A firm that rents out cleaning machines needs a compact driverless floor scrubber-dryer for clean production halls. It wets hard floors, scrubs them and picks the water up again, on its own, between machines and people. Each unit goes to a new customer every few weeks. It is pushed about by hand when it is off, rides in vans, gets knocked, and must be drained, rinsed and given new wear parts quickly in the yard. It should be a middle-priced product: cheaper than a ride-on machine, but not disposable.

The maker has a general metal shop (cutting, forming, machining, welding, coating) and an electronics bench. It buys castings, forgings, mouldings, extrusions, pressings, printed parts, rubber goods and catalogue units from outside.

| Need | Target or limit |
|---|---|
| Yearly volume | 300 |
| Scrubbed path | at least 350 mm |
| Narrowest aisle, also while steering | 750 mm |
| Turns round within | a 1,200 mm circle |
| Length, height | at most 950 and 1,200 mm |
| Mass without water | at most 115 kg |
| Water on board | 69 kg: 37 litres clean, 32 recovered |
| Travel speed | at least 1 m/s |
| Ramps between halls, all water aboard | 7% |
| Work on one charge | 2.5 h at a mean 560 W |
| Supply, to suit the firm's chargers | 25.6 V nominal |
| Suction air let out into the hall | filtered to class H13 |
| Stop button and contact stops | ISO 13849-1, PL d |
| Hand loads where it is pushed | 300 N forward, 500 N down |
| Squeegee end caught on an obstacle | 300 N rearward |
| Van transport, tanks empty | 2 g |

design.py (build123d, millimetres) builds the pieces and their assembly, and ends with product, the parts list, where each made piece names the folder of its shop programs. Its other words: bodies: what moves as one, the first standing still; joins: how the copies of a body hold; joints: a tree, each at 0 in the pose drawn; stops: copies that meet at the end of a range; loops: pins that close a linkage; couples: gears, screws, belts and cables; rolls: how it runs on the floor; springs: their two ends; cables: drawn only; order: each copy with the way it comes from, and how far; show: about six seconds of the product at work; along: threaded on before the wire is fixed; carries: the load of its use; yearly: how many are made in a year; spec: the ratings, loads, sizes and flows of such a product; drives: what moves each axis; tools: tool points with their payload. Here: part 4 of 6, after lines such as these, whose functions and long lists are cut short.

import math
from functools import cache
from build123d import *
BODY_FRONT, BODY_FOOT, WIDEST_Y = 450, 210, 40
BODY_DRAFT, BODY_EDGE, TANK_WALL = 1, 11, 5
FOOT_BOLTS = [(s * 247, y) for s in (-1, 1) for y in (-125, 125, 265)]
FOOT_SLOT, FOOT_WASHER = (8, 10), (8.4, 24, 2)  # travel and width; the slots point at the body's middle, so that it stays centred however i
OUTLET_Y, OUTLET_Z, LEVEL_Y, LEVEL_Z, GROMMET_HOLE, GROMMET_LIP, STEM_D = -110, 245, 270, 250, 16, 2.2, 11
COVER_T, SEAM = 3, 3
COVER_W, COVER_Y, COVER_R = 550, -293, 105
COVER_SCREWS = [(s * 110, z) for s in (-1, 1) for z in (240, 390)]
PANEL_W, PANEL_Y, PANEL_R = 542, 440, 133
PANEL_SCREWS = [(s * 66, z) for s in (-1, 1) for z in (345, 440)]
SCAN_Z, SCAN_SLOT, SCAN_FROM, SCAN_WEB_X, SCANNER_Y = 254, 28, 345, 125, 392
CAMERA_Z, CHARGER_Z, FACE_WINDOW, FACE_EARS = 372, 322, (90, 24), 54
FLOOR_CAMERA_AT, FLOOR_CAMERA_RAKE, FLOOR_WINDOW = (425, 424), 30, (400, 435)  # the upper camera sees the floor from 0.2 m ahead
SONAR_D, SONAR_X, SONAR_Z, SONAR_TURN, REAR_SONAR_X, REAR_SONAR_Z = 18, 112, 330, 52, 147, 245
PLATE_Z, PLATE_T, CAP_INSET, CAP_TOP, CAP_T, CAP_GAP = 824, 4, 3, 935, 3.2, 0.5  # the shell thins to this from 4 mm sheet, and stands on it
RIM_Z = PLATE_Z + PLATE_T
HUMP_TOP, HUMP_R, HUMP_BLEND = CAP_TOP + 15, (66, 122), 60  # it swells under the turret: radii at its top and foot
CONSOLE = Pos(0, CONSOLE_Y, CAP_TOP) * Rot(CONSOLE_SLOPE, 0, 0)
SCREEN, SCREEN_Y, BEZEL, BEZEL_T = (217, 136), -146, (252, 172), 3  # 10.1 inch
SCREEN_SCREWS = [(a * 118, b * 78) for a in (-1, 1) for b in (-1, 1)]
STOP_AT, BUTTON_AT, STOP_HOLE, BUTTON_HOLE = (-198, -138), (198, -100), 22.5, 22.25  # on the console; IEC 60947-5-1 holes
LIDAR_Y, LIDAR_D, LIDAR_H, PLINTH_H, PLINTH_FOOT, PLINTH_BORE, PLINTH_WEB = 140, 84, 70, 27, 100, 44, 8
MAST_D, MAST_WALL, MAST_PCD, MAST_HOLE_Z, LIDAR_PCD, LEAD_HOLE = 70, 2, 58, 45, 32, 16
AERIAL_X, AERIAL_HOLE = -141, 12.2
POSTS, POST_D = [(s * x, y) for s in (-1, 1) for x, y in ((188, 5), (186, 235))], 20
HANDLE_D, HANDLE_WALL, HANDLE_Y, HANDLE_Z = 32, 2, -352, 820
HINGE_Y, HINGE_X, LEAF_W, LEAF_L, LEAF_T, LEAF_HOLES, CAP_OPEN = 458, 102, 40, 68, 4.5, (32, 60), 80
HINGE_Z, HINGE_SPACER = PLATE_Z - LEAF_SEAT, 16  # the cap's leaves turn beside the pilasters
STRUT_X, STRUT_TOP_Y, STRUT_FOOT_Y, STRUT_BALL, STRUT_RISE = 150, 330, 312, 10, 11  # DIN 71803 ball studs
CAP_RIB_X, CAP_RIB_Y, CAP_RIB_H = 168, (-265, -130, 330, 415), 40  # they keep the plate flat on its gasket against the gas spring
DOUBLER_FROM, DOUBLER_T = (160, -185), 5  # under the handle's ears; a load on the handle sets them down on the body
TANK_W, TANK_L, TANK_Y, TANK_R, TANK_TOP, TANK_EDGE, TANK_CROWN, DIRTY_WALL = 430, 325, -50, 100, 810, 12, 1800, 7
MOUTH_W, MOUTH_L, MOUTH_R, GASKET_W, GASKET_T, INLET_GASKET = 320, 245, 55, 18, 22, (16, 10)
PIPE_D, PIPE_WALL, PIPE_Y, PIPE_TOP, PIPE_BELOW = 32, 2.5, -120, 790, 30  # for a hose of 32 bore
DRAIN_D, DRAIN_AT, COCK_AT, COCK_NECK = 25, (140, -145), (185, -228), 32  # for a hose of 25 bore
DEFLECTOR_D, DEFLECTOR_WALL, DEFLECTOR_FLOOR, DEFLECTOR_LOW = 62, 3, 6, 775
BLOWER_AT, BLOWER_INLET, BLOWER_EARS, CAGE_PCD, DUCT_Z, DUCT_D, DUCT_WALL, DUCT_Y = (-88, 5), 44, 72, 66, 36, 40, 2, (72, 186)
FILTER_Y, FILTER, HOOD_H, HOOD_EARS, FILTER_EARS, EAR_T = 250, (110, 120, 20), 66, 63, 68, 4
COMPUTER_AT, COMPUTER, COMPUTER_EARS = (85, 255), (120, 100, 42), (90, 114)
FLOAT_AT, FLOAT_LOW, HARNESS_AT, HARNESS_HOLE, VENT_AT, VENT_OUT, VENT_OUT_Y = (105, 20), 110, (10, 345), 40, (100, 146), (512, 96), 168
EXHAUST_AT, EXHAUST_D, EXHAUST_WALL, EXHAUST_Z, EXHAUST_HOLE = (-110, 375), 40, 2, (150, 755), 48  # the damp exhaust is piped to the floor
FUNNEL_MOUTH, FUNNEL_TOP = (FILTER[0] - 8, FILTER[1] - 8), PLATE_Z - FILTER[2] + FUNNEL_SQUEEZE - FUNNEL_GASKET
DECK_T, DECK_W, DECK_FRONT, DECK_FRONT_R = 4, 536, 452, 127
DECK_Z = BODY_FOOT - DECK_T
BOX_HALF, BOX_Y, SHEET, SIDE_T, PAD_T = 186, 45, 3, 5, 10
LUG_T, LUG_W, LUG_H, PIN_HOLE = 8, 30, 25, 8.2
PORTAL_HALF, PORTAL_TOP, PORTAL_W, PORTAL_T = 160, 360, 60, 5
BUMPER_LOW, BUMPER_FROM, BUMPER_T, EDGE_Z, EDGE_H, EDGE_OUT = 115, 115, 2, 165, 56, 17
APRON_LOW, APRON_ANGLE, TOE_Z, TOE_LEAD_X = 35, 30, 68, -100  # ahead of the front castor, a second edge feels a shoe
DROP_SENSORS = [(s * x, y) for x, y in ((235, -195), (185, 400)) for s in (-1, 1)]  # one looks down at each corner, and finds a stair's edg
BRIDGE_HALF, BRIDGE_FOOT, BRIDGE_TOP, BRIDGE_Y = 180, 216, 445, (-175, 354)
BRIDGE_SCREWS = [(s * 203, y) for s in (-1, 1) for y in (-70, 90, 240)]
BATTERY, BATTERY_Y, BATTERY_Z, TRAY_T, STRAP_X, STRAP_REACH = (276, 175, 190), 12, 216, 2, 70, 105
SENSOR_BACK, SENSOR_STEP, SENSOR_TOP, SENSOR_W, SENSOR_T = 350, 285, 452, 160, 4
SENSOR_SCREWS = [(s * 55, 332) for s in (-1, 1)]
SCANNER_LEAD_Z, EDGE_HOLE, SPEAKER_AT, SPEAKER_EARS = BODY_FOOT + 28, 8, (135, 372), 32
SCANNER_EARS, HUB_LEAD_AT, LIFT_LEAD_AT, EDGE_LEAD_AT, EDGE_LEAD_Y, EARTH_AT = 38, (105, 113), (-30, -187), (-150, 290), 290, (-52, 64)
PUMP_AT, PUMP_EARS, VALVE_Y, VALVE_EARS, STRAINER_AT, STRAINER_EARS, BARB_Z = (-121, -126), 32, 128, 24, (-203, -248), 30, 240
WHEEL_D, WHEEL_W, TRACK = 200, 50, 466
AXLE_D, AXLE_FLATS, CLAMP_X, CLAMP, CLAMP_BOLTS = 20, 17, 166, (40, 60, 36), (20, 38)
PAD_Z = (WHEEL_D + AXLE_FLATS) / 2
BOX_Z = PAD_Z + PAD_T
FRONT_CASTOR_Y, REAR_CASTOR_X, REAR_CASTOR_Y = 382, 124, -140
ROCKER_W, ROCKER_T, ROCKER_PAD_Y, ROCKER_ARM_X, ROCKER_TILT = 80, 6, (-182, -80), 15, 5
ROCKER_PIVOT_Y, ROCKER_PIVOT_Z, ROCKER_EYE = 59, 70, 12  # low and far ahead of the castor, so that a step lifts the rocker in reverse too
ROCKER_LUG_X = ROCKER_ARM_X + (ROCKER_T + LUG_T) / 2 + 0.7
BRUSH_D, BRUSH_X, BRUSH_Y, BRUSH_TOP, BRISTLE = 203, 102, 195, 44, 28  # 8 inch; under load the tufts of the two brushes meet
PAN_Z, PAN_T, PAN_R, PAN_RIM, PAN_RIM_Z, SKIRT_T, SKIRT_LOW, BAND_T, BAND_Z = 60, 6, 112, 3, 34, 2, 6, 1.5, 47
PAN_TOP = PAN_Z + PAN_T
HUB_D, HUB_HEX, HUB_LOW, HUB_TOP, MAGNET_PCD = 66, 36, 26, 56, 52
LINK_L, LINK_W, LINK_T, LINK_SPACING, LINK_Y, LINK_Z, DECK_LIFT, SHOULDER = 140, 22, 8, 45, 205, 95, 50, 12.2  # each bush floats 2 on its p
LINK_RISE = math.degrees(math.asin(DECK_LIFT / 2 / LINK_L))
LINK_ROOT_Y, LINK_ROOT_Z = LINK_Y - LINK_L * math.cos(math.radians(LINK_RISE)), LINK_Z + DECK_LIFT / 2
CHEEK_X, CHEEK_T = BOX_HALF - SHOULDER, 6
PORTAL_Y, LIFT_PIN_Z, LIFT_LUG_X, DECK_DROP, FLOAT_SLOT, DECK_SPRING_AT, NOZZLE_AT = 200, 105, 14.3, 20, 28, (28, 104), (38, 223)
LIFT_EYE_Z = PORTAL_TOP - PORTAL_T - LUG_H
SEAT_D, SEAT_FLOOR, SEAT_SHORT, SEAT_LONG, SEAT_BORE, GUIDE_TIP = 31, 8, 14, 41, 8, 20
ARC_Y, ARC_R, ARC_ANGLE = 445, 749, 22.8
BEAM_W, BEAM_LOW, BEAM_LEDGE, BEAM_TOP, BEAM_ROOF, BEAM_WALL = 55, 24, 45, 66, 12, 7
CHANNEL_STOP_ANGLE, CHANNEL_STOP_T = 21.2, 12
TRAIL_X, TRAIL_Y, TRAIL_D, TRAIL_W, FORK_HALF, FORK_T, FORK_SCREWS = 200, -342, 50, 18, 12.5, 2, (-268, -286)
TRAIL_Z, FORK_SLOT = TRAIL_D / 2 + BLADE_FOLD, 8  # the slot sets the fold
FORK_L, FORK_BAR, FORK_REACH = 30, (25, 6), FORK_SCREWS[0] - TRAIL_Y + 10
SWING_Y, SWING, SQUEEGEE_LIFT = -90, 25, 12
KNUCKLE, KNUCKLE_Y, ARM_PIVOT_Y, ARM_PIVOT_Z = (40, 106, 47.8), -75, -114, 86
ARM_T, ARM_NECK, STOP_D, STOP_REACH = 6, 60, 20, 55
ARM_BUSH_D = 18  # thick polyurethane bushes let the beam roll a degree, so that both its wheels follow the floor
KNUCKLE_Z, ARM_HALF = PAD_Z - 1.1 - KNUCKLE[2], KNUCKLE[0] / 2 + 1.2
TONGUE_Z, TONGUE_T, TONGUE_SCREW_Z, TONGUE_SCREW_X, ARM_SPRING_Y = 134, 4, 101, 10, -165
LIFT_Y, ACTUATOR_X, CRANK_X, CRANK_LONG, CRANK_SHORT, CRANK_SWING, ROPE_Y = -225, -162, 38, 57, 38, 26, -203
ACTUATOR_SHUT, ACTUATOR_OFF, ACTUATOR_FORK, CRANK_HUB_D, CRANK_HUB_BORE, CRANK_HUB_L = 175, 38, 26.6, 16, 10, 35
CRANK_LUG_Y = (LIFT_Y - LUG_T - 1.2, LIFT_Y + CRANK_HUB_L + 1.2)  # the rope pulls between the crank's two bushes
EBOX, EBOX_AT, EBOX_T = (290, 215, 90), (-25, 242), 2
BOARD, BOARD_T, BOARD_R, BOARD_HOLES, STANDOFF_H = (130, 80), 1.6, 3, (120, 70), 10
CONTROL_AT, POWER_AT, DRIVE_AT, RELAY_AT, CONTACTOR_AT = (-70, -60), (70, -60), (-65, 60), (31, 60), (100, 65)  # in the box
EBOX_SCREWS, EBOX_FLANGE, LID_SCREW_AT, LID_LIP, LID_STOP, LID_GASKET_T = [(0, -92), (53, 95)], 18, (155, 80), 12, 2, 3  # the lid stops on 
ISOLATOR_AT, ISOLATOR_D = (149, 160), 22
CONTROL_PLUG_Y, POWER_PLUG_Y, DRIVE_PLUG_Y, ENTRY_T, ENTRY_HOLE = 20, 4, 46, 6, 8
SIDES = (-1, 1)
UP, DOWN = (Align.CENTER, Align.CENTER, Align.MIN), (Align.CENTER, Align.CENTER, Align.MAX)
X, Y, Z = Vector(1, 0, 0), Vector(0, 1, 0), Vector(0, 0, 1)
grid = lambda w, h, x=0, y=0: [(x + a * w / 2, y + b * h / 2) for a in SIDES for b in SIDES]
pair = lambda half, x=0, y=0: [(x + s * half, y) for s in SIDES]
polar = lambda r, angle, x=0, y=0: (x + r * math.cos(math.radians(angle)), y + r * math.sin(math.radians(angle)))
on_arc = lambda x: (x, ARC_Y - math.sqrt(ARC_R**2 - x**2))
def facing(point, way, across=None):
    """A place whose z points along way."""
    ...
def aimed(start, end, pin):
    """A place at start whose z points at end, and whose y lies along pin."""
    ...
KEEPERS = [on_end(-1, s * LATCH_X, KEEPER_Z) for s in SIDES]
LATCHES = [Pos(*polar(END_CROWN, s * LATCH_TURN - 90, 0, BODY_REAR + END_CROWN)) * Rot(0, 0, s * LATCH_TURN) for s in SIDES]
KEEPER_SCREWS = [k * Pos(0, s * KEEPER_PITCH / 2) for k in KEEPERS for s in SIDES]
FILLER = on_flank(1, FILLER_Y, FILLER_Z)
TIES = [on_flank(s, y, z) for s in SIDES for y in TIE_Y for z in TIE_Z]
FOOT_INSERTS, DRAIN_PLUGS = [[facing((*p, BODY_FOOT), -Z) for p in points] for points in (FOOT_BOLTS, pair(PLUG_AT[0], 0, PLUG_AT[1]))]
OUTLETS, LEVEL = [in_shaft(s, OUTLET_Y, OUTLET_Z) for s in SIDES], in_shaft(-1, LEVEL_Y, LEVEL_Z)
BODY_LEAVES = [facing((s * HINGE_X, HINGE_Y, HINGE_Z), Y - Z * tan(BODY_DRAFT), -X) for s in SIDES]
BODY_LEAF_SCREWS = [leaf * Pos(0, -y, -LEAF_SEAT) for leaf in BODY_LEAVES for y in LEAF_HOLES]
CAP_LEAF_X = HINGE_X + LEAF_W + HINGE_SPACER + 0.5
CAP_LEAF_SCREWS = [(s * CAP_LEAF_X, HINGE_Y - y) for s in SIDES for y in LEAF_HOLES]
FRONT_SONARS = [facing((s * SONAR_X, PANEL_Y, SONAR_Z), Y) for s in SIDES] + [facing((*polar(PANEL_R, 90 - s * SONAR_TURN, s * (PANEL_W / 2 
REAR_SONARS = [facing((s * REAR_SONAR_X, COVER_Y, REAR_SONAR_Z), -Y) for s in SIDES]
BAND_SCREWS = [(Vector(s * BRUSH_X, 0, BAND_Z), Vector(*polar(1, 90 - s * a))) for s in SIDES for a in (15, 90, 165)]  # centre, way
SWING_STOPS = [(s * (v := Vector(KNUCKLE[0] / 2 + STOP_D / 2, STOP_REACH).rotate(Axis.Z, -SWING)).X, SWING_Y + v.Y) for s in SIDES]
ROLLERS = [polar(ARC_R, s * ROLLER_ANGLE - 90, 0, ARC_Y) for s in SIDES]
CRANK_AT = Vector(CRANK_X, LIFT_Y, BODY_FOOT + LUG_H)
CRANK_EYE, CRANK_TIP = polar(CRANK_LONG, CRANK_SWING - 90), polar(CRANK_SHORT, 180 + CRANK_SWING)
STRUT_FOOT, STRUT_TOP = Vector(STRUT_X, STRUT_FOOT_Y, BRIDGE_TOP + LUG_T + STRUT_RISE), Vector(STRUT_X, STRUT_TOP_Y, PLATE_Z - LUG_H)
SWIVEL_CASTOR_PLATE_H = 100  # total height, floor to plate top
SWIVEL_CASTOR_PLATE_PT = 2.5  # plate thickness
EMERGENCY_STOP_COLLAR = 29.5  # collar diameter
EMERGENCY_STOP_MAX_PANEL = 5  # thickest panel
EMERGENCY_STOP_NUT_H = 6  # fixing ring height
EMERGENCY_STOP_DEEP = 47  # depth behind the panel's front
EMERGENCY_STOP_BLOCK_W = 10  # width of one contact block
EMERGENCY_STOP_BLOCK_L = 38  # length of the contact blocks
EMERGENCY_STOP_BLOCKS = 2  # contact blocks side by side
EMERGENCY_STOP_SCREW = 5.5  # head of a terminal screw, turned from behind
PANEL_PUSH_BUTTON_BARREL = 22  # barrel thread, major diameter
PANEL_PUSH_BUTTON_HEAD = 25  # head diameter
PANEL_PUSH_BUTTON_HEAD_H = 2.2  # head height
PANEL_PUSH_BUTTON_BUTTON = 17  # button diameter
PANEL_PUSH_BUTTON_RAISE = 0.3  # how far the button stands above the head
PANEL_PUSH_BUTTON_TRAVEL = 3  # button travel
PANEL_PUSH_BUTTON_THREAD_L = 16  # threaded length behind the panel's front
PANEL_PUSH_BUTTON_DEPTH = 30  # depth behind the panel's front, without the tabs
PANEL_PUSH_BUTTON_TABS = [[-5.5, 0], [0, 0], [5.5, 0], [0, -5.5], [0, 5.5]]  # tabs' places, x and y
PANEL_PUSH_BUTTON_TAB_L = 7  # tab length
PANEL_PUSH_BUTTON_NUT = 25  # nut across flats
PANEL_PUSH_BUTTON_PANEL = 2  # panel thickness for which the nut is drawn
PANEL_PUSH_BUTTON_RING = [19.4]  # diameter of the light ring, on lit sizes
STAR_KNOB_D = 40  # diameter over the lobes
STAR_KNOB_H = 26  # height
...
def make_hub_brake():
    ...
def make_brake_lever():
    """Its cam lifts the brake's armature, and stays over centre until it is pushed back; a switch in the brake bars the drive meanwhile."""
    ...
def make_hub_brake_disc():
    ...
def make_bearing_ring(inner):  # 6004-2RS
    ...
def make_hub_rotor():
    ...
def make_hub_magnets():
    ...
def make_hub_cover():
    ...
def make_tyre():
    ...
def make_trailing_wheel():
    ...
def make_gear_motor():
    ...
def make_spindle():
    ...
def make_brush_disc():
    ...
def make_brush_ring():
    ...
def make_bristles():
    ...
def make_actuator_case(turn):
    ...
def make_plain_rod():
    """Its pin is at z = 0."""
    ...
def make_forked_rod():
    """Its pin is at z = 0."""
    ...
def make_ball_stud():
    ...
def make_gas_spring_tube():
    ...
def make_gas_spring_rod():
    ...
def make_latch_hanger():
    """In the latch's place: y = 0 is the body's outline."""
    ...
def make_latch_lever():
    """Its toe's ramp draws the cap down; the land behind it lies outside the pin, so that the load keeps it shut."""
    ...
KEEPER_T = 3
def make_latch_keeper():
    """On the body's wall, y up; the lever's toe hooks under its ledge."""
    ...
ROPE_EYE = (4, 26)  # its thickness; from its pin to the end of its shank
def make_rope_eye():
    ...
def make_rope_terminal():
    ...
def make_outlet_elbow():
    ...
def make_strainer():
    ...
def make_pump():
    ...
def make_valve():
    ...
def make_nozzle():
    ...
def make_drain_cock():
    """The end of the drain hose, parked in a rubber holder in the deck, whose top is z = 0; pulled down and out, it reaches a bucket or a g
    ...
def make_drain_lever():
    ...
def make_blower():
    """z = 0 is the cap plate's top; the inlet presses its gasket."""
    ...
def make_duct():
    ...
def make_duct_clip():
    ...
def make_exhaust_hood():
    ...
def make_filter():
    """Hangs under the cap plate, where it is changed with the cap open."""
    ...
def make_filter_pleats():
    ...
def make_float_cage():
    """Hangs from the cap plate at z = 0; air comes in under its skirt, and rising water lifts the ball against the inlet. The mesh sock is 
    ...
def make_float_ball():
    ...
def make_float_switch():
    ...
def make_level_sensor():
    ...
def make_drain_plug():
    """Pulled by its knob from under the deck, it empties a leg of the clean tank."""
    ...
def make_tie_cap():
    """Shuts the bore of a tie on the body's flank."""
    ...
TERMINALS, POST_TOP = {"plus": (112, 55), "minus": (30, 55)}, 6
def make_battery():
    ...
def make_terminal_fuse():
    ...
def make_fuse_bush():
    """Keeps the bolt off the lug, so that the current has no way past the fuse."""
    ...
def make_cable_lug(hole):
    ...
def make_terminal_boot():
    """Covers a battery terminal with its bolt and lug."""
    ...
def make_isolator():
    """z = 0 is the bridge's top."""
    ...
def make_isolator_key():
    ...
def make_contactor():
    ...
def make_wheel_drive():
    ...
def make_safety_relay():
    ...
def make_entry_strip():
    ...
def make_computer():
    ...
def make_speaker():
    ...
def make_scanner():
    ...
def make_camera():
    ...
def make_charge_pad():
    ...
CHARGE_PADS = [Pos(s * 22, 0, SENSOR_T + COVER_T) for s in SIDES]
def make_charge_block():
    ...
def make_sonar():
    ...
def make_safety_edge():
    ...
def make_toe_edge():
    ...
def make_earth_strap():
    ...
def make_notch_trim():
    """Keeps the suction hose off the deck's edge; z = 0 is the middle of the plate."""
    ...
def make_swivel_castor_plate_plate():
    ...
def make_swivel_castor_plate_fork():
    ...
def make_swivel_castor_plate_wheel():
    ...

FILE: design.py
def make_emergency_stop_contacts():
    top = -EMERGENCY_STOP_MAX_PANEL - EMERGENCY_STOP_NUT_H - 2
    with BuildPart() as contacts:
        with Locations((0, 0, top - 3)):
            Box(EMERGENCY_STOP_COLLAR, EMERGENCY_STOP_COLLAR, 6)  # coupling on the body's end
        fillet(contacts.edges().filter_by(Axis.Z), 2)
        with Locations((0, 0, (top - 6 - EMERGENCY_STOP_DEEP) / 2)):
            with GridLocations(EMERGENCY_STOP_BLOCK_W, 0, EMERGENCY_STOP_BLOCKS, 1):
                Box(EMERGENCY_STOP_BLOCK_W - 0.3, EMERGENCY_STOP_BLOCK_L, EMERGENCY_STOP_DEEP + top - 6)
        with GridLocations(EMERGENCY_STOP_BLOCK_W, EMERGENCY_STOP_BLOCK_L, EMERGENCY_STOP_BLOCKS, 2):
            with Locations((0, 0, 8 - EMERGENCY_STOP_DEEP)):
                Box(4.5, 12, 4.5, mode=Mode.SUBTRACT)  # the wire goes in at the block's end
        with GridLocations(EMERGENCY_STOP_BLOCK_W, EMERGENCY_STOP_BLOCK_L - 10, EMERGENCY_STOP_BLOCKS, 2):
            with Locations((0, 0, -EMERGENCY_STOP_DEEP)):
                Cylinder(EMERGENCY_STOP_SCREW / 2 + 0.5, 6, mode=Mode.SUBTRACT)
            with Locations((0, 0, 2.2 - EMERGENCY_STOP_DEEP)):
                Cylinder(EMERGENCY_STOP_SCREW / 2, 2.4)  # terminal screw, sunk
            with Locations((0, 0, 1 - EMERGENCY_STOP_DEEP)):
                Box(EMERGENCY_STOP_SCREW, 1, 1.6, mode=Mode.SUBTRACT)
    return contacts.part


def make_panel_push_button_body():
    with BuildPart() as body:
        with Locations((0, 0, PANEL_PUSH_BUTTON_HEAD_H / 2)):
            Cylinder(PANEL_PUSH_BUTTON_HEAD / 2, PANEL_PUSH_BUTTON_HEAD_H)
        chamfer(body.edges().sort_by(Axis.Z)[-1], 0.8)
        with Locations((0, 0, -PANEL_PUSH_BUTTON_THREAD_L / 2)):
            Cylinder(PANEL_PUSH_BUTTON_BARREL / 2, PANEL_PUSH_BUTTON_THREAD_L)
        with Locations((0, 0, -PANEL_PUSH_BUTTON_DEPTH / 2)):
            Cylinder(PANEL_PUSH_BUTTON_BARREL / 2 - 1, PANEL_PUSH_BUTTON_DEPTH)  # plastic switch block
        with Locations(*[(x, y, -PANEL_PUSH_BUTTON_DEPTH - PANEL_PUSH_BUTTON_TAB_L / 2) for x, y in PANEL_PUSH_BUTTON_TABS]):
            Box(0.5, 2.8, PANEL_PUSH_BUTTON_TAB_L)
        with Locations(*[Location((x, y, -PANEL_PUSH_BUTTON_DEPTH - PANEL_PUSH_BUTTON_TAB_L + 2), (0, 90, 0)) for x, y in PANEL_PUSH_BUTTON_TABS]):
            Cylinder(0.6, 1, mode=Mode.SUBTRACT)
        for light in PANEL_PUSH_BUTTON_RING:  # light ring round the button
            with Locations((0, 0, PANEL_PUSH_BUTTON_HEAD_H)):
                Cylinder(light / 2, 0.5, mode=Mode.SUBTRACT)
        with Locations((0, 0, PANEL_PUSH_BUTTON_HEAD_H - 2.6 - PANEL_PUSH_BUTTON_TRAVEL)):
            Cylinder(PANEL_PUSH_BUTTON_BUTTON / 2 + 0.1, 9, align=UP, mode=Mode.SUBTRACT)
    return body.part


def make_panel_push_button_button():
    with BuildPart() as button:
        with Locations((0, 0, PANEL_PUSH_BUTTON_HEAD_H - 2.5)):
            Cylinder(PANEL_PUSH_BUTTON_BUTTON / 2, 2.5 + PANEL_PUSH_BUTTON_RAISE, align=UP)
        fillet(button.edges().sort_by(Axis.Z)[-1], 0.25)
    return button.part


def make_panel_push_button_nut():
    with BuildPart() as nut:
        with BuildSketch(Plane.XY.offset(-PANEL_PUSH_BUTTON_PANEL)):
            RegularPolygon(PANEL_PUSH_BUTTON_NUT / 2, 6, major_radius=False)
            Circle(PANEL_PUSH_BUTTON_BARREL / 2 + 0.04, mode=Mode.SUBTRACT)
        extrude(amount=-3)
    return nut.part


def make_star_knob_knob():
    with BuildPart() as knob:
        with BuildSketch(Plane.XY.offset(STAR_KNOB_HUB_H)) as star:
            Circle(STAR_KNOB_D / 2)
            with PolarLocations(STAR_KNOB_D * 0.56, 7):
                Circle(STAR_KNOB_D * 0.15, mode=Mode.SUBTRACT)
            fillet(star.vertices(), STAR_KNOB_D * 0.06)
        extrude(amount=STAR_KNOB_H - STAR_KNOB_HUB_H)
        with Locations((0, 0, STAR_KNOB_H - STAR_KNOB_D * 0.9)):
            Sphere(STAR_KNOB_D * 0.9, mode=Mode.INTERSECT)  # domed top
        fillet(knob.faces().sort_by(Axis.Z)[-1].edges(), STAR_KNOB_D * 0.03)
        Cylinder(STAR_KNOB_HUB / 2, STAR_KNOB_HUB_H, align=UP)
        Cylinder(STAR_KNOB_INSERT / 2, STAR_KNOB_BORE + 1, align=UP, mode=Mode.SUBTRACT)
    return knob.part


def make_star_knob_insert():
    with BuildPart() as insert:
        Cylinder(STAR_KNOB_INSERT / 2, STAR_KNOB_BORE + 1, align=UP)
        Cylinder(STAR_KNOB_THREAD / 2, STAR_KNOB_STUD, align=DOWN)
        chamfer(insert.edges().sort_by(Axis.Z)[0], STAR_KNOB_PITCH * 0.6)
    return insert.part


# ---- Where the pieces stand

on = lambda points, z: [Pos(*p, z) for p in points]
under = lambda points, z: [facing((*p, z), -Z, X) for p in points]
raised = lambda places, z: [place * Pos(0, 0, z) for place in places]
sideways = lambda s, x, y, z, out=1: facing((s * x, y, z), X * s * out, Y * s * out)

WHEELS = [sideways(s, TRACK / 2, 0, WHEEL_D / 2) for s in SIDES]
CASTOR_POINTS = [(0, FRONT_CASTOR_Y), *REAR_CASTORS]
CASTORS = [Pos(*p, SWIVEL_CASTOR_PLATE_H) * Rot(0, 0, 90) for p in CASTOR_POINTS]
CASTOR_BOLTS = [p for point in CASTOR_POINTS for p in castor_bolts(*point)]
BRUSH_DECK, SPINDLES = Pos(0, BRUSH_Y), pair(BRUSH_X, 0, BRUSH_Y)
LINKS = [(s, k * LINK_SPACING) for s in SIDES for k in (0, 1)]  # side, height
LINK_X, SPRING_LOW = BOX_HALF - SHOULDER / 2, {"deck": PAN_TOP, "castor": DECK_Z - FITTED["castor"], "squeegee": BEAM_TOP + ARM_T}
DECK_EYES = Vector(0, PORTAL_Y, LIFT_EYE_Z), Vector(0, PORTAL_Y, LIFT_PIN_Z)
SQUEEGEE_EYES = Vector(ACTUATOR_X, LIFT_Y, DECK_Z - LUG_H), CRANK_AT + Vector(CRANK_EYE[0], 0, CRANK_EYE[1])
DECK_ACTUATOR, SQUEEGEE_ACTUATOR, CRANK = aimed(*DECK_EYES, X), aimed(*SQUEEGEE_EYES, Y), facing(CRANK_AT, -Y, X)
ROPE_PIN, ROPE_PIN_L = CRANK * facing((*CRANK_TIP, -LUG_T / 2), -Z), 20
ROPE_EYE_AT = facing(ROPE_PIN.position + Y * (ROPE_PIN_L - ROPE_EYE[0] / 2 - 0.1), -Y, X)
STRUT_LUG_X, CAP_FLOOR = STRUT_X - STRUT_RISE - LUG_T / 2, Pos(0, 0, RIM_Z)
STOP, BUTTON, LIDAR, AERIAL = CONSOLE * Pos(*STOP_AT), CONSOLE * Pos(*BUTTON_AT), Pos(0, LIDAR_Y, HUMP_TOP + PLINTH_H), Pos(AERIAL_X, LIDAR_Y, CAP_TOP)
EBOX_PLACE, BATTERY_PLACE, ISOLATOR = Pos(*EBOX_AT, BRIDGE_TOP), Pos(0, BATTERY_Y, BATTERY_Z), Pos(*ISOLATOR_AT, BRIDGE_TOP)
STRAINER, PUMP, VALVE, SCANNER = on([STRAINER_AT, PUMP_AT, (0, VALVE_Y), (0, SCANNER_Y)], BODY_FOOT)
COCK, COMPUTER_PLACE, FILTER_PLACE = Pos(*COCK_AT, BODY_FOOT), CAP_FLOOR * Pos(*COMPUTER_AT), facing((BLOWER_AT[0], FILTER_Y, PLATE_Z), -Z, X)
CHARGE_BLOCK, *CAMERAS = [*[facing((0, FACE_Y - SENSOR_T, z), Y, X) for z in (CHARGER_Z, CAMERA_Z)], facing((0, *FLOOR_CAMERA_AT), (0, *polar(1, -FLOOR_CAMERA_RAKE)), X)]
PLUS_POST, MINUS_POST = [BATTERY_PLACE * Pos(*point, BATTERY[2] + POST_TOP) for point in TERMINALS.values()]
_, HANDLE_END, HANDLE_WAY = handle_path()
in_ebox = lambda points, z: [EBOX_PLACE * place for place in on(points, z)]
PIN_L = {"Rocker pin": 57, "Crank pin": 57, "Clevis pin": 30, "Lift pin": 40, "Hinge pin": 100}
fork_side = lambda s, x, out=1: sideways(s, TRAIL_X + out * (FORK_HALF + FORK_T + x), TRAIL_Y, TRAIL_Z, out)

AT = {
    "Side plate": on(pair(BOX_HALF + SIDE_T / 2), 0),

    "Axle pad": on(pair(CLAMP_X), PAD_Z),
    "Cover post": on([(x, COVER_Y + COVER_T) for x, _ in COVER_SCREWS[::2]], BODY_FOOT),
    "Lug": [*under([(0, PORTAL_Y)], PORTAL_TOP - PORTAL_T), facing((ACTUATOR_X, LIFT_Y, DECK_Z), -Z, Y), *[facing((CRANK_X, y, BODY_FOOT), Z, Y) for y in CRANK_LUG_Y]],
    "Rocker lug": [Pos(x + s * ROCKER_LUG_X) for x, _ in REAR_CASTORS for s in SIDES],
    "Rocker arm": [Pos(x + s * ROCKER_ARM_X) for x, _ in REAR_CASTORS for s in SIDES],
    "Hub bearing": [wheel * Pos(0, 0, z) for wheel in WHEELS for z in HUB_BEARINGS],
    "Hub brake lever": [facing(wheel.position, X * s, -Y) for wheel, s in zip(WHEELS, SIDES)],
    "Axle clamp": on(pair(CLAMP_X), PAD_Z - CLAMP_GAP),
    "Axle bolt": under([p for s in SIDES for p in grid(*CLAMP_BOLTS, s * CLAMP_X)], PAD_Z - CLAMP_GAP - CLAMP[2]),
    "Rocker": on(REAR_CASTORS, SWIVEL_CASTOR_PLATE_H),
    "Castor bolt": on(CASTOR_BOLTS[:4], SWIVEL_CASTOR_PLATE_H + SHEET),
    "Rocker bolt": on(CASTOR_BOLTS[4:], SWIVEL_CASTOR_PLATE_H + ROCKER_T),
    "Castor nut": under(CASTOR_BOLTS, SWIVEL_CASTOR_PLATE_H - SWIVEL_CASTOR_PLATE_PT),
    "Rocker pin": [facing((s * (REAR_CASTOR_X + ROCKER_LUG_X + LUG_T / 2), ROCKER_PIVOT_Y, ROCKER_PIVOT_Z), X * s, Z) for s in SIDES],
    "Spring seat": [Pos(0, ARM_SPRING_Y, SPRING_LOW["squeegee"]), *under([(0, ARM_SPRING_Y)], TONGUE_Z), *on(DECK_SPRINGS, PAN_TOP)],
    "Spring guide": under(REAR_CASTORS + DECK_SPRINGS, DECK_Z) + on(REAR_CASTORS, SPRING_LOW["castor"]),
    "Lift lug": on(pair(LIFT_LUG_X, 0, PORTAL_Y), PAN_TOP),
    "Lift pin": [facing(DECK_EYES[1] + X * (LIFT_LUG_X + LUG_T / 2), X, Y)],
    "Link cheek": on(pair(CHEEK_X - CHEEK_T / 2, 0, LINK_Y), PAN_TOP),
    "Skirt screw": [BRUSH_DECK * facing(centre + way * (PAN_R + SKIRT_T + BAND_T), way) for centre, way in BAND_SCREWS],
    "Skirt nut": [BRUSH_DECK * facing(centre + way * (PAN_R - PAN_RIM - 0.06), -way) for centre, way in BAND_SCREWS],
    "Motor screw": under([(x, BRUSH_Y + y) for x, y in GEAR_SCREWS], PAN_Z),
    "Hub magnet": on([(x + a, y + b) for x, y in SPINDLES for a, b in HUB_MAGNETS], BRUSH_TOP),
    "Hub washer": under(SPINDLES, HUB_LOW),
    "Hub screw": under(SPINDLES, HUB_LOW - 1.6),
    "Nozzle": on(pair(NOZZLE_AT[0], 0, NOZZLE_AT[1]), PAN_TOP),
    "Link": [facing((s * LINK_X, LINK_ROOT_Y, LINK_ROOT_Z + z), X, (0, *polar(1, -LINK_RISE))) for s, z in LINKS],
    "Link bush": [place for s, z in LINKS for place in (sideways(s, LINK_X + LINK_T / 2, LINK_ROOT_Y, LINK_ROOT_Z + z), sideways(s, LINK_X - LINK_T / 2, LINK_Y, LINK_Z + z, -1))],
    "Link pin": [sideways(s, BOX_HALF, LINK_ROOT_Y, LINK_ROOT_Z + z, -1) for s, z in LINKS] + [sideways(s, CHEEK_X, LINK_Y, LINK_Z + z) for s, z in LINKS],
    "Link nut": [sideways(s, BOX_HALF + SIDE_T, LINK_ROOT_Y, LINK_ROOT_Z + z) for s, z in LINKS] + [sideways(s, CHEEK_X - CHEEK_T, LINK_Y, LINK_Z + z, -1) for s, z in LINKS],
    "Clevis pin": [facing(DECK_EYES[0] + X * ACTUATOR_FORK / 2, X, Y), *[facing(eye - Y * ACTUATOR_FORK / 2, -Y, X * -s) for eye, s in zip(SQUEEGEE_EYES, SIDES)]],
    "Crank pin": [facing((CRANK_X, CRANK_LUG_Y[0] - LUG_T / 2, CRANK_AT.Z), -Y, -X)],
    "Crank bush": [CRANK * Pos(0, 0, LUG_T / 2), CRANK * facing((0, 0, LUG_T / 2 - CRANK_HUB_L), -Z)],
    "Swing bush": [Pos(0, SWING_Y, KNUCKLE_Z + KNUCKLE[2]), *under([(0, SWING_Y)], KNUCKLE_Z)],
    "Arm bush": [sideways(s, KNUCKLE[0] / 2, ARM_PIVOT_Y, ARM_PIVOT_Z) for s in SIDES],
    "Swing stop": under(SWING_STOPS, PAD_Z),
    "Arm cheek": on(pair(ARM_HALF + SHEET / 2), 0),
    "Channel stop": [facing((*polar(ARC_R, s * CHANNEL_STOP_ANGLE - 90, 0, ARC_Y), 0), (*polar(1, s * CHANNEL_STOP_ANGLE), 0), (*polar(1, s * CHANNEL_STOP_ANGLE + 90), 0)) for s in SIDES],
    "Tongue screw": [facing((s * TONGUE_SCREW_X, KNUCKLE_REAR - TONGUE_T, TONGUE_SCREW_Z), -Y) for s in SIDES],
    "Blade screw": blade_screws(BEAM_W / 2, 1) + blade_screws(BEAM_W / 2, -1),
    "Roller": on(ROLLERS, BEAM_TOP),
    "Wheel fork": on(pair(TRAIL_X, 0, TRAIL_Y), BEAM_TOP),
    "Fork screw": on(FORK_BOLTS, BEAM_TOP + FORK_BAR[1]),
    "Trailing wheel": [sideways(s, TRAIL_X, TRAIL_Y, TRAIL_Z) for s in SIDES],
    "Wheel sleeve": [sideways(s, TRAIL_X - FORK_HALF, TRAIL_Y, TRAIL_Z) for s in SIDES],
    "Wheel washer": [fork_side(s, 0, out) for out in SIDES for s in SIDES],
    "Wheel bolt": [fork_side(s, 1.6) for s in SIDES],
    "Wheel nut": [fork_side(s, 1.6, -1) for s in SIDES],
    "Knob washer": on(KNOBS, BEAM_TOP + ARM_T),
    "Star knob": on(KNOBS, BEAM_TOP + ARM_T + 1.6),
    "Unit screw": on(PUMP_SCREWS + VALVE_SCREWS + STRAINER_SCREWS + SCANNER_SCREWS + SPEAKER_SCREWS, BODY_FOOT + 3),
    "Battery strap": on(pair(STRAP_X, 0, BATTERY_Y), BODY_FOOT),
    "Strap screw": on(STRAP_SCREWS, BODY_FOOT + TRAY_T),
    "Terminal boot": [PLUS_POST * Pos(0, 0, 2), MINUS_POST * Pos(0, 0, -POST_TOP)],
    "Bridge screw": on(BRIDGE_SCREWS, BODY_FOOT + SHEET),
    "Strut lug": [Plane((STRUT_X, STRUT_FOOT_Y - LUG_H, BRIDGE_TOP + LUG_T / 2), x_dir=Z, z_dir=Y).location, *under([(STRUT_LUG_X, STRUT_TOP_Y)], PLATE_Z)],
    "Gas spring stud": [facing(eye - up * STRUT_RISE, up) for eye, up in ((STRUT_FOOT, Z), (STRUT_TOP, X))],
    "Standoff": in_ebox(STANDOFFS, 0),
    "Board screw": in_ebox(STANDOFFS, STANDOFF_H + BOARD_T),
    "Floor screw": in_ebox(DRIVE_SCREWS + CONTACTOR_SCREWS + RELAY_SCREWS, EBOX_T + 3) + in_ebox(EBOX_SCREWS, EBOX_T),
    "Strip screw": in_ebox(ENTRY_SCREWS, EBOX_T + ENTRY_T),
    "Lid screw": in_ebox(LID_SCREWS, LID_Z + EBOX_T),
    "Box nut": [EBOX_PLACE * place for place in on(LID_SCREWS, EBOX[2]) + under(FLOOR_SCREWS, -SHEET)] + under(PIPE_SCREWS, BRIDGE_TOP - SHEET),
    "Pipe screw": on(PIPE_SCREWS, BRIDGE_TOP + SHEET),
    "Cover nut": [facing((x, COVER_Y + COVER_T + SHEET, z), Y) for x, z in COVER_SCREWS] + [facing((x, FACE_Y - SENSOR_T, z), -Y) for x, z in PANEL_SCREWS],
    "Charge pad": [CHARGE_BLOCK * place for place in CHARGE_PADS],
    "Camera wedge": [Pos(s * FACE_EARS, *FLOOR_CAMERA_AT) for s in SIDES],
    "Camera screw": [face * place for face in (CHARGE_BLOCK, *CAMERAS) for place in under(pair(FACE_EARS), -3)],
    "Bracket screw": on(SENSOR_SCREWS, BODY_FOOT + SENSOR_T),
    "Cover screw": [facing((x, COVER_Y, z), -Y) for x, z in COVER_SCREWS] + [facing((x, PANEL_Y, z), Y) for x, z in PANEL_SCREWS],
    "Ultrasonic sensor": REAR_SONARS + FRONT_SONARS,
    "Ultrasonic nut": [place * Pos(0, 0, -COVER_T - 4 - 0.46 * (k > 3)) for k, place in enumerate(REAR_SONARS + FRONT_SONARS)],  # the last two bear on the panel's curve
    "Drop sensor": under(DROP_SENSORS, DECK_Z),
    "Drop sensor nut": on(DROP_SENSORS, BODY_FOOT),
    "Deck grommet": [*on(DECK_LEADS, BODY_FOOT), facing((0, SENSOR_BACK, SCANNER_LEAD_Z), Y)],
    "Foot insert": FOOT_INSERTS,
    "Drain plug": DRAIN_PLUGS,
    "Tie cap": TIES,
    "Small insert": BODY_LEAF_SCREWS + KEEPER_SCREWS,
    "Tank grommet": [*OUTLETS, LEVEL],
    "Body washer": under(FOOT_BOLTS, DECK_Z),
    "Body bolt": under(FOOT_BOLTS, DECK_Z - FOOT_WASHER[2]),
    "Outlet elbow": OUTLETS,
    "Latch keeper": KEEPERS,
    "Hinge leaf": [*BODY_LEAVES, *[facing((s * CAP_LEAF_X, HINGE_Y, HINGE_Z), -Z, -X) for s in SIDES]],
    "Insert screw": raised(BODY_LEAF_SCREWS, LEAF_T) + raised(KEEPER_SCREWS, KEEPER_T),
    "Leaf screw": under(CAP_LEAF_SCREWS, PLATE_Z - LEAF_T),
    "Leaf nut": on(CAP_LEAF_SCREWS, RIM_Z),
    "Hinge pin": [facing((s * (CAP_LEAF_X + LEAF_W / 2), HINGE_Y, HINGE_Z), X * s, -Z) for s in SIDES],
    "Hinge spacer": [sideways(s, HINGE_X + LEAF_W / 2, HINGE_Y, HINGE_Z) for s in SIDES],
    "Latch screw": on(LATCH_SCREWS, RIM_Z),
    "Handle plug": [facing((s * HANDLE_END.X, HANDLE_END.Y, HANDLE_Z), (s * HANDLE_WAY.X, HANDLE_WAY.Y, 0)) for s in SIDES],
    "Cap rib": on(pair(CAP_RIB_X), RIM_Z),
    "Ear doubler": [facing((0, 0, PLATE_Z - DOUBLER_T / 2), Z * s, X * s) for s in SIDES],
    "Cap post": on(POSTS, RIM_Z),
    "Post screw": under(POSTS, PLATE_Z),
    "Mast screw": under(MAST_SCREWS, PLATE_Z),
    "Lidar screw": [LIDAR * place for place in under(LIDAR_SCREWS, -PLINTH_WEB)],
    "Lidar dowel": [LIDAR * place for place in on(LIDAR_DOWELS, -DOWEL_DEEP)],
    "Screen screw": [SCREEN_AT * place for place in on(SCREEN_SCREWS, BEZEL_T)],
    "Blower mount": on(BLOWER_MOUNTS, RIM_Z),
    "Blower screw": on(BLOWER_MOUNTS, RIM_Z + BUFFER_D + 2),
    "Duct clip": [CAP_FLOOR * facing((BLOWER_AT[0], y - s * 8, DUCT_Z), Y, Z) for y, s in zip(DUCT_Y, SIDES)],
    "Cap screw": on(HOOD_SCREWS + COMPUTER_SCREWS, RIM_Z + EAR_T) + under(CAGE_SCREWS + FILTER_SCREWS, PLATE_Z - EAR_T),
}
AT["Seat screw"], AT["Deck seat screw"] = raised(AT["Spring seat"][:2] + AT["Spring guide"], SEAT_FLOOR), raised(AT["Spring seat"][2:], SEAT_FLOOR)
AT["E-clip"] = [place for name, length in PIN_L.items() for place in raised(AT[name], PIN_END - length - 0.72)]


if __name__ == "__main__":
    def at(places, piece):
        return [place * piece for place in (AT[places] if isinstance(places, str) else places)]

    lock_nut, small_lock_nut = make_nut(8, 13, 6.8, 2.4), make_nut(4, 7, 3.2, 1.8)
    assembly = Compound(children=[
        Pos(0, 0, DECK_Z) * make_chassis_deck(),  # Chassis deck-1
        Pos(0, 0, BOX_Z) * make_axle_box(),  # Axle box-1
        *at("Side plate", make_side_plate()),  # Side plate
        *at("Axle pad", make_axle_pad()),  # Axle pad
        Pos(0, 0, PAD_Z) * make_pivot_pad(),  # Pivot pad-1
        Pos(0, FRONT_CASTOR_Y, SWIVEL_CASTOR_PLATE_H) * make_castor_bracket(),  # Castor bracket-1
        Pos(0, PORTAL_Y, BODY_FOOT) * make_portal(),  # Portal-1
        Pos(0, 0, BUMPER_LOW) * make_bumper_carrier(),  # Bumper carrier-1
        *at("Cover post", make_cover_post()),  # Cover post
        Pos(0, BATTERY_Y, BODY_FOOT) * make_battery_tray(),  # Battery tray-1
        *at("Lug", make_lug()),  # Lug
        *at("Rocker lug", make_rocker_lug()),  # Rocker lug
        Pos(0, 0, EDGE_Z) * make_safety_edge(),  # Safety edge-1
        Pos(0, 0, TOE_Z) * make_toe_edge(),  # Toe edge-1
        Pos(0, 0, DECK_Z + DECK_T / 2) * make_notch_trim(),  # Notch trim-1
        *at("Drop sensor", make_sonar()),  # Drop sensor
        *at("Drop sensor nut", make_nut(SONAR_D, 22, 4)),  # Drop sensor nut
        Pos(*EARTH_AT) * make_earth_strap(),  # Earth strap-1
        facing((*EARTH_AT, DECK_Z - 2), -Z) * make_button_screw(4, 6),  # Earth screw-1

        *at(WHEELS, make_hub_axle()),  # Hub axle
        *at(WHEELS, make_hub_stator()),  # Hub stator
        *at(WHEELS, make_hub_winding()),  # Hub winding
        *at(WHEELS, make_hub_encoder()),  # Hub encoder
        *at(WHEELS, make_hub_brake()),  # Hub brake
        *at(WHEELS, make_hub_brake_disc()),  # Hub brake disc
        *at("Hub brake lever", make_brake_lever()),  # Hub brake lever
        *at("Hub bearing", make_bearing_ring(True)),  # Hub bearing inner ring
        *at("Hub bearing", make_bearing_ring(False)),  # Hub bearing outer ring
        *at(WHEELS, make_hub_rotor()),  # Hub rotor
        *at(WHEELS, make_hub_magnets()),  # Hub rotor magnets
        *at(WHEELS, make_hub_cover()),  # Hub cover
        *at(WHEELS, make_tyre()),  # Tyre
        *at("Axle clamp", make_axle_clamp()),  # Axle clamp
        *at("Axle bolt", make_socket_screw(8, 45)),  # Axle bolt
        *at(CASTORS, make_swivel_castor_plate_plate()),  # Castor plate
        *at(CASTORS, make_swivel_castor_plate_fork()),  # Castor fork
        *at(CASTORS, make_swivel_castor_plate_wheel()),  # Castor wheel
        *at("Castor bolt", make_socket_screw(8, 16)),  # Castor bolt
        *at("Rocker bolt", make_socket_screw(8, 20)),  # Rocker bolt
        *at("Castor nut", lock_nut),  # Castor nut
        *at("Rocker", make_rocker()),  # Rocker
        *at("Rocker arm", make_rocker_arm()),  # Rocker arm
        *at("Rocker pin", make_clevis_pin(PIN_L["Rocker pin"])),  # Rocker pin
        *at(on(REAR_CASTORS, SPRING_LOW["castor"]), make_castor_spring()),  # Castor spring
        *at("Spring seat", make_spring_seat()),  # Spring seat
        *at("Spring guide", make_spring_guide()),  # Spring guide
        *at("Seat screw", make_socket_screw(4, 12)),  # Seat screw
        *at("Deck seat screw", make_socket_screw(4, 14)),  # Deck seat screw

        BRUSH_DECK * Pos(0, 0, PAN_Z) * make_brush_plate(),  # Brush plate-1
        BRUSH_DECK * make_brush_rim(),  # Brush rim-1
        BRUSH_DECK * make_skirt(),  # Skirt-1
        BRUSH_DECK * make_skirt_strap(),  # Skirt strap-1
        *at("Skirt screw", make_button_screw(4, 12)),  # Skirt screw
        *at("Skirt nut", small_lock_nut),  # Skirt nut
        *at("Link cheek", make_link_cheek()),  # Link cheek
        *at("Lift lug", make_lift_lug()),  # Lift lug
        *at(on(SPINDLES, PAN_TOP), make_gear_motor()),  # Brush motor
        *at(on(SPINDLES, PAN_TOP), make_spindle()),  # Brush motor shaft
        *at("Motor screw", make_socket_screw(6, 16)),  # Motor screw
        *at(on(SPINDLES, HUB_LOW), make_brush_hub()),  # Brush hub
        *at("Hub magnet", make_magnet()),  # Hub magnet
        *at("Hub washer", make_washer(6.4, 18, 1.6)),  # Hub washer
        *at("Hub screw", make_button_screw(6, 16)),  # Hub screw
        *at(on(SPINDLES, 0), make_brush_disc()),  # Brush disc
        *at(on(SPINDLES, 0), make_brush_ring()),  # Brush ring
        *at(on(SPINDLES, 0), make_bristles()),  # Brush bristles
        *at("Nozzle", make_nozzle()),  # Nozzle
        *at("Link", make_link()),  # Link
        *at("Link bush", make_bush(10, 10, 18)),  # Link bush
        *at("Link pin", make_shoulder_screw(10, SHOULDER)),  # Link pin
        *at("Link nut", make_nut(8, 13, 6.8)),  # Link nut
        *at(on(DECK_SPRINGS, PAN_TOP), make_deck_spring()),  # Deck spring
        DECK_ACTUATOR * make_actuator_case(0),  # Deck actuator-1
        DECK_ACTUATOR * Pos(0, 0, LIFT_EYE_Z - LIFT_PIN_Z) * make_plain_rod(),  # Deck actuator rod-1
        *at("Lift pin", make_clevis_pin(PIN_L["Lift pin"])),  # Lift pin
        *at("Clevis pin", make_clevis_pin(PIN_L["Clevis pin"])),  # Clevis pin
        *at("E-clip", make_e_clip()),  # E-clip

        Pos(0, KNUCKLE_Y, KNUCKLE_Z) * make_knuckle(),  # Knuckle-1
        *at("Swing bush", make_bush(12, 15, 20)),  # Swing bush
        facing((0, SWING_Y, PAD_Z), -Z) * make_shoulder_screw(12, 50),  # Swing pin-1
        Pos(0, SWING_Y, BOX_Z) * make_nut(10, 16, 5),  # Swing nut-1
        *at("Swing stop", make_shoulder_screw(10, 16)),  # Swing stop pin
        *at("Swing stop", make_washer(10, STOP_D, 16)),  # Swing stop
        Pos() * make_spring_tongue(),  # Spring tongue-1
        *at("Tongue screw", make_socket_screw(5, 12)),  # Tongue screw
        Pos(0, ARM_SPRING_Y, SPRING_LOW["squeegee"]) * make_squeegee_spring(),  # Squeegee spring-1
        Pos(0, 0, BEAM_TOP) * make_squeegee_arm(),  # Squeegee arm-1
        *at("Arm cheek", make_arm_cheek()),  # Arm cheek
        *at("Arm bush", make_bush(10, 15, 22, ARM_BUSH_D)),  # Arm bush
        sideways(-1, 25, ARM_PIVOT_Y, ARM_PIVOT_Z, -1) * make_shoulder_screw(10, 50),  # Arm pin-1
        sideways(-1, 25, ARM_PIVOT_Y, ARM_PIVOT_Z) * make_washer(8.4, 16, 1.6),  # Arm washer-1
        sideways(-1, 26.6, ARM_PIVOT_Y, ARM_PIVOT_Z) * lock_nut,  # Arm nut-1
        Pos(0, ROPE_Y, SPRING_LOW["squeegee"]) * make_rope_terminal(),  # Rope terminal-1
        CRANK * make_crank(),  # Crank-1
        CRANK * Pos(0, 0, LUG_T / 2 - CRANK_HUB_L) * make_crank_hub(),  # Crank hub-1
        *at("Crank bush", make_bush(8, 7.5, 15)),  # Crank bush
        *at("Crank pin", make_clevis_pin(PIN_L["Crank pin"])),  # Crank pin
        ROPE_PIN * make_shoulder_screw(8, ROPE_PIN_L),  # Rope pin-1
        ROPE_PIN * make_washer(8.2, 12, 15),  # Rope spacer-1
        ROPE_EYE_AT * make_rope_eye(),  # Rope eye-1
        ROPE_PIN * facing((0, 0, -LUG_T), -Z) * make_nut(6, 10, 3),  # Jam nut-1
        SQUEEGEE_ACTUATOR * make_actuator_case(90),  # Squeegee actuator-1
        SQUEEGEE_ACTUATOR * Pos(0, 0, (SQUEEGEE_EYES[1] - SQUEEGEE_EYES[0]).length) * make_forked_rod(),  # Squeegee actuator rod-1
        Pos() * make_beam(),  # Beam-1
        *at("Channel stop", make_channel_stop()),  # Channel stop
        Pos() * make_rear_blade(),  # Rear blade-1
        Pos() * make_front_blade(),  # Front blade-1
        Pos() * make_rear_strap(),  # Rear strap-1
        Pos() * make_front_strap(),  # Front strap-1
        *at("Blade screw", make_button_screw(5, 12)),  # Blade screw
        Pos(*on_arc(0), BEAM_TOP) * make_port(),  # Suction port-1
        *at("Roller", make_roller()),  # Roller
        *at("Roller", make_shoulder_screw(10, 16)),  # Roller pin
        *at("Wheel fork", make_wheel_fork()),  # Wheel fork
        *at("Wheel fork", make_fork_bar()),  # Fork bar
        *at("Fork screw", make_socket_screw(5, 16)),  # Fork screw
        *at("Trailing wheel", make_trailing_wheel()),  # Trailing wheel
        *at("Wheel sleeve", make_washer(6.2, 8, 2 * FORK_HALF)),  # Wheel sleeve
        *at("Wheel bolt", make_socket_screw(6, 40)),  # Wheel bolt
        *at("Wheel washer", make_washer(6.4, 12, 1.6)),  # Wheel washer
        *at("Wheel nut", make_nut(6, 10, 5.2, 1.8)),  # Wheel nut
        *at("Knob washer", make_washer(8.4, 16, 1.6)),  # Knob washer
        *at("Star knob", make_star_knob_knob()),  # Star knob
        *at("Star knob", make_star_knob_insert()),  # Star knob stud

        STRAINER * make_strainer(),  # Strainer-1
        PUMP * make_pump(),  # Pump-1
        VALVE * make_valve(),  # Water valve-1
        SCANNER * make_scanner(),  # Scanner-1
        COCK * make_drain_cock(),  # Drain cock-1
        COCK * make_drain_lever(),  # Drain cock lever-1
        COCK * make_grommet(HARNESS_HOLE, COCK_NECK - 0.6, DECK_T),  # Drain holder-1
        *at("Unit screw", make_socket_screw(4, 8)),  # Unit screw
        Pos(0, BATTERY_Y, BODY_FOOT + TRAY_T) * make_battery_mat(),  # Battery mat-1
        BATTERY_PLACE * make_battery(),  # Battery-1
        *at("Battery strap", make_battery_strap()),  # Battery strap
        *at("Strap screw", make_socket_screw(4, 6)),  # Strap screw
        PLUS_POST * make_terminal_fuse(),  # Main fuse-1
        PLUS_POST * Pos(0, 0, 12) * make_cable_lug(10.5),  # Plus lug-1
        PLUS_POST * Pos(0, 0, 14) * make_fuse_bush(),  # Fuse bush-1
        MINUS_POST * make_cable_lug(8.4),  # Minus lug-1
        PLUS_POST * Pos(0, 0, 16) * make_socket_screw(8, 25),  # Plus bolt-1
        MINUS_POST * Pos(0, 0, 2) * make_socket_screw(8, 12),  # Minus bolt-1
        *at("Terminal boot", make_terminal_boot()),  # Terminal boot
        Pos(0, 0, BODY_FOOT) * make_bridge(),  # Bridge-1
        *at("Bridge screw", make_socket_screw(4, 8)),  # Bridge screw
        *at("Strut lug", make_strut_lug()),  # Strut lug

        facing((*EXHAUST_AT, EXHAUST_Z[0]), Z, EXHAUST_SHIFT) * make_exhaust_pipe(),  # Exhaust pipe-1
        Pos(*EXHAUST_AT, BRIDGE_TOP) * make_pipe_ear(),  # Pipe ear-1
        *at("Pipe screw", make_socket_screw(4, 10)),  # Pipe screw
        Pos(*EXHAUST_AT, BODY_FOOT) * make_grommet(EXHAUST_HOLE, EXHAUST_D, DECK_T),  # Exhaust grommet-1
        Pos(BLOWER_AT[0], FILTER_Y, FUNNEL_TOP) * make_exhaust_funnel(),  # Exhaust funnel-1
        Pos(BLOWER_AT[0], FILTER_Y, FUNNEL_TOP) * make_funnel_gasket(),  # Funnel gasket-1
        ISOLATOR * make_isolator(),  # Isolator-1
        ISOLATOR * make_isolator_key(),  # Isolator key-1
        ISOLATOR * make_nut(ISOLATOR_D, 27, 5),  # Isolator nut-1
        EBOX_PLACE * make_electronics_box(),  # Electronics box-1
        *at("Standoff", make_standoff()),  # Standoff
        EBOX_PLACE * Pos(*CONTROL_AT, STANDOFF_H) * make_control_board(),  # Control board-1
        EBOX_PLACE * Pos(*POWER_AT, STANDOFF_H) * make_power_board(),  # Power board-1
        *at("Board screw", make_socket_screw(3, 6)),  # Board screw
        EBOX_PLACE * Pos(*DRIVE_AT, EBOX_T) * make_wheel_drive(),  # Wheel drive-1
        EBOX_PLACE * Pos(*RELAY_AT, EBOX_T) * make_safety_relay(),  # Safety relay-1
        EBOX_PLACE * Pos(*CONTACTOR_AT, EBOX_T) * make_contactor(),  # Contactor-1
        EBOX_PLACE * Pos(0, 0, EBOX_T) * make_entry_strip(),  # Cable entry-1
        *at("Floor screw", make_socket_screw(4, 10)),  # Floor screw
        *at("Strip screw", make_socket_screw(4, 14)),  # Strip screw
        *at("Box nut", make_clinch_nut(4)),  # Box nut
        EBOX_PLACE * make_electronics_lid(),  # Electronics lid-1
        *at("Lid screw", make_button_screw(4, 6)),  # Lid screw
        EBOX_PLACE * Pos(0, 0, LID_Z - LID_GASKET_T) * make_lid_gasket(),  # Lid gasket-1
        EBOX_PLACE * GLAND * make_gland(),  # Box gland-1
        Pos() * make_sensor_bracket(),  # Sensor bracket-1
        *at("Camera wedge", make_camera_wedge()),  # Camera wedge
        *at(CAMERAS, make_camera()),  # Depth camera
        CHARGE_BLOCK * make_charge_block(),  # Charge block-1
        *at("Charge pad", make_charge_pad()),  # Charge pad
        *at("Camera screw", make_socket_screw(3, 6)),  # Camera screw
        *at("Bracket screw", make_socket_screw(4, 8)),  # Bracket screw

        Pos() * make_body(),  # Body-1
        *at("Foot insert", make_insert(8)),  # Foot insert
        *at("Small insert", make_insert(4)),  # Small insert
        *at("Body washer", make_washer(*FOOT_WASHER)),  # Body washer
        *at("Body bolt", make_socket_screw(8, 20)),  # Body bolt
        *at("Drain plug", make_drain_plug()),  # Drain plug
        *at("Tie cap", make_tie_cap()),  # Tie cap
        FILLER * make_filler_neck(),  # Filler neck-1
        FILLER * Pos(0, 0, 9) * make_filler_cap(),  # Filler cap-1
        *at("Tank grommet", make_grommet(GROMMET_HOLE, STEM_D - 1, TANK_WALL)),  # Tank grommet
        *at("Outlet elbow", make_outlet_elbow()),  # Outlet elbow
        LEVEL * make_level_sensor(),  # Level sensor-1
        Pos(0, TANK_Y, BRIDGE_TOP) * make_dirty_tank(),  # Dirty tank-1
        Pos(0, PIPE_Y, BRIDGE_TOP - PIPE_BELOW) * make_standpipe(),  # Standpipe-1
        Pos(*DRAIN_AT, BRIDGE_TOP - PIPE_BELOW) * make_drain_spigot(),  # Drain spigot-1
        Pos(0, PIPE_Y, PIPE_TOP) * make_basket(),  # Basket-1
        Pos() * make_rear_cover(),  # Rear cover-1
        Pos() * make_front_panel(),  # Front panel-1
        *at("Cover screw", make_button_screw(5, 10)),  # Cover screw
        *at("Cover nut", make_clinch_nut(5)),  # Cover nut
        *at("Ultrasonic sensor", make_sonar()),  # Ultrasonic sensor
        *at("Ultrasonic nut", make_nut(SONAR_D, 22, 4)),  # Ultrasonic nut
        *at("Deck grommet", make_grommet(LEAD_HOLE, 8, DECK_T)),  # Deck grommet

        Pos(0, 0, PLATE_Z) * make_cap_plate(),  # Cap plate-1
        Pos(0, 0, HANDLE_Z) * make_handle(),  # Handle-1
        *at("Handle plug", make_tube_plug()),  # Handle plug
        *at("Cap rib", make_cap_rib()),  # Cap rib
        *at("Ear doubler", make_ear_doubler()),  # Ear doubler
        Pos(0, PIPE_Y, PLATE_Z) * make_deflector(),  # Deflector-1
        facing((0, PIPE_Y, PLATE_Z - DEFLECTOR_FLOOR), -Z) * make_socket_screw(4, 10),  # Deflector screw-1
        Pos(0, TANK_Y, PLATE_Z - GASKET_T) * make_tank_gasket(),  # Tank gasket-1
        *at("Hinge leaf", make_hinge_leaf()),  # Hinge leaf
        *at("Insert screw", make_countersunk_screw(10)),  # Insert screw
        *at("Leaf screw", make_countersunk_screw(14)),  # Leaf screw
        *at("Leaf nut", small_lock_nut),  # Leaf nut
        *at("Hinge pin", make_clevis_pin(PIN_L["Hinge pin"])),  # Hinge pin
        *at("Hinge spacer", make_washer(8.2, 12, HINGE_SPACER)),  # Hinge spacer
        aimed(STRUT_TOP, STRUT_FOOT, X) * make_gas_spring_tube(),  # Gas spring tube-1
        aimed(STRUT_FOOT, STRUT_TOP, X) * make_gas_spring_rod(),  # Gas spring rod-1
        *at("Gas spring stud", make_ball_stud()),  # Gas spring stud
        *at(LATCHES, make_latch_hanger()),  # Latch hanger
        *at(LATCHES, make_latch_lever()),  # Latch lever
        *at("Latch keeper", make_latch_keeper()),  # Latch keeper
        *at("Latch screw", make_button_screw(4, 12)),  # Latch screw
        *at("Blower mount", make_buffer_stud()),  # Blower mount stud
        *at("Blower mount", make_buffer_rubber()),  # Blower mount
        *at("Blower mount", make_buffer_nut()),  # Blower mount nut
        CAP_FLOOR * Pos(*BLOWER_AT) * make_blower_gasket(),  # Blower gasket-1
        CAP_FLOOR * Pos(*BLOWER_AT) * make_blower(),  # Blower-1
        CAP_FLOOR * facing((BLOWER_AT[0], DUCT_Y[0], DUCT_Z), Y) * make_duct(),  # Duct-1
        *at("Duct clip", make_duct_clip()),  # Duct clip
        CAP_FLOOR * Pos(BLOWER_AT[0], FILTER_Y) * make_exhaust_hood(),  # Exhaust hood-1
        FILTER_PLACE * make_filter(),  # Exhaust filter-1
        FILTER_PLACE * make_filter_pleats(),  # Exhaust filter pleats-1
        Pos(*BLOWER_AT, PLATE_Z) * make_float_cage(),  # Float cage-1
        Pos(*BLOWER_AT, PLATE_Z) * make_float_ball(),  # Float ball-1
        Pos(*FLOAT_AT, PLATE_Z) * make_float_switch(),  # Float switch-1
        CAP_FLOOR * Pos(*FLOAT_AT) * make_nut(10, 14, 4),  # Float switch nut-1
        COMPUTER_PLACE * make_computer(),  # Computer-1
        Pos(*SPEAKER_AT, BODY_FOOT) * make_speaker(),  # Speaker-1
        *at("Blower screw", make_socket_screw(4, 6)),  # Blower screw
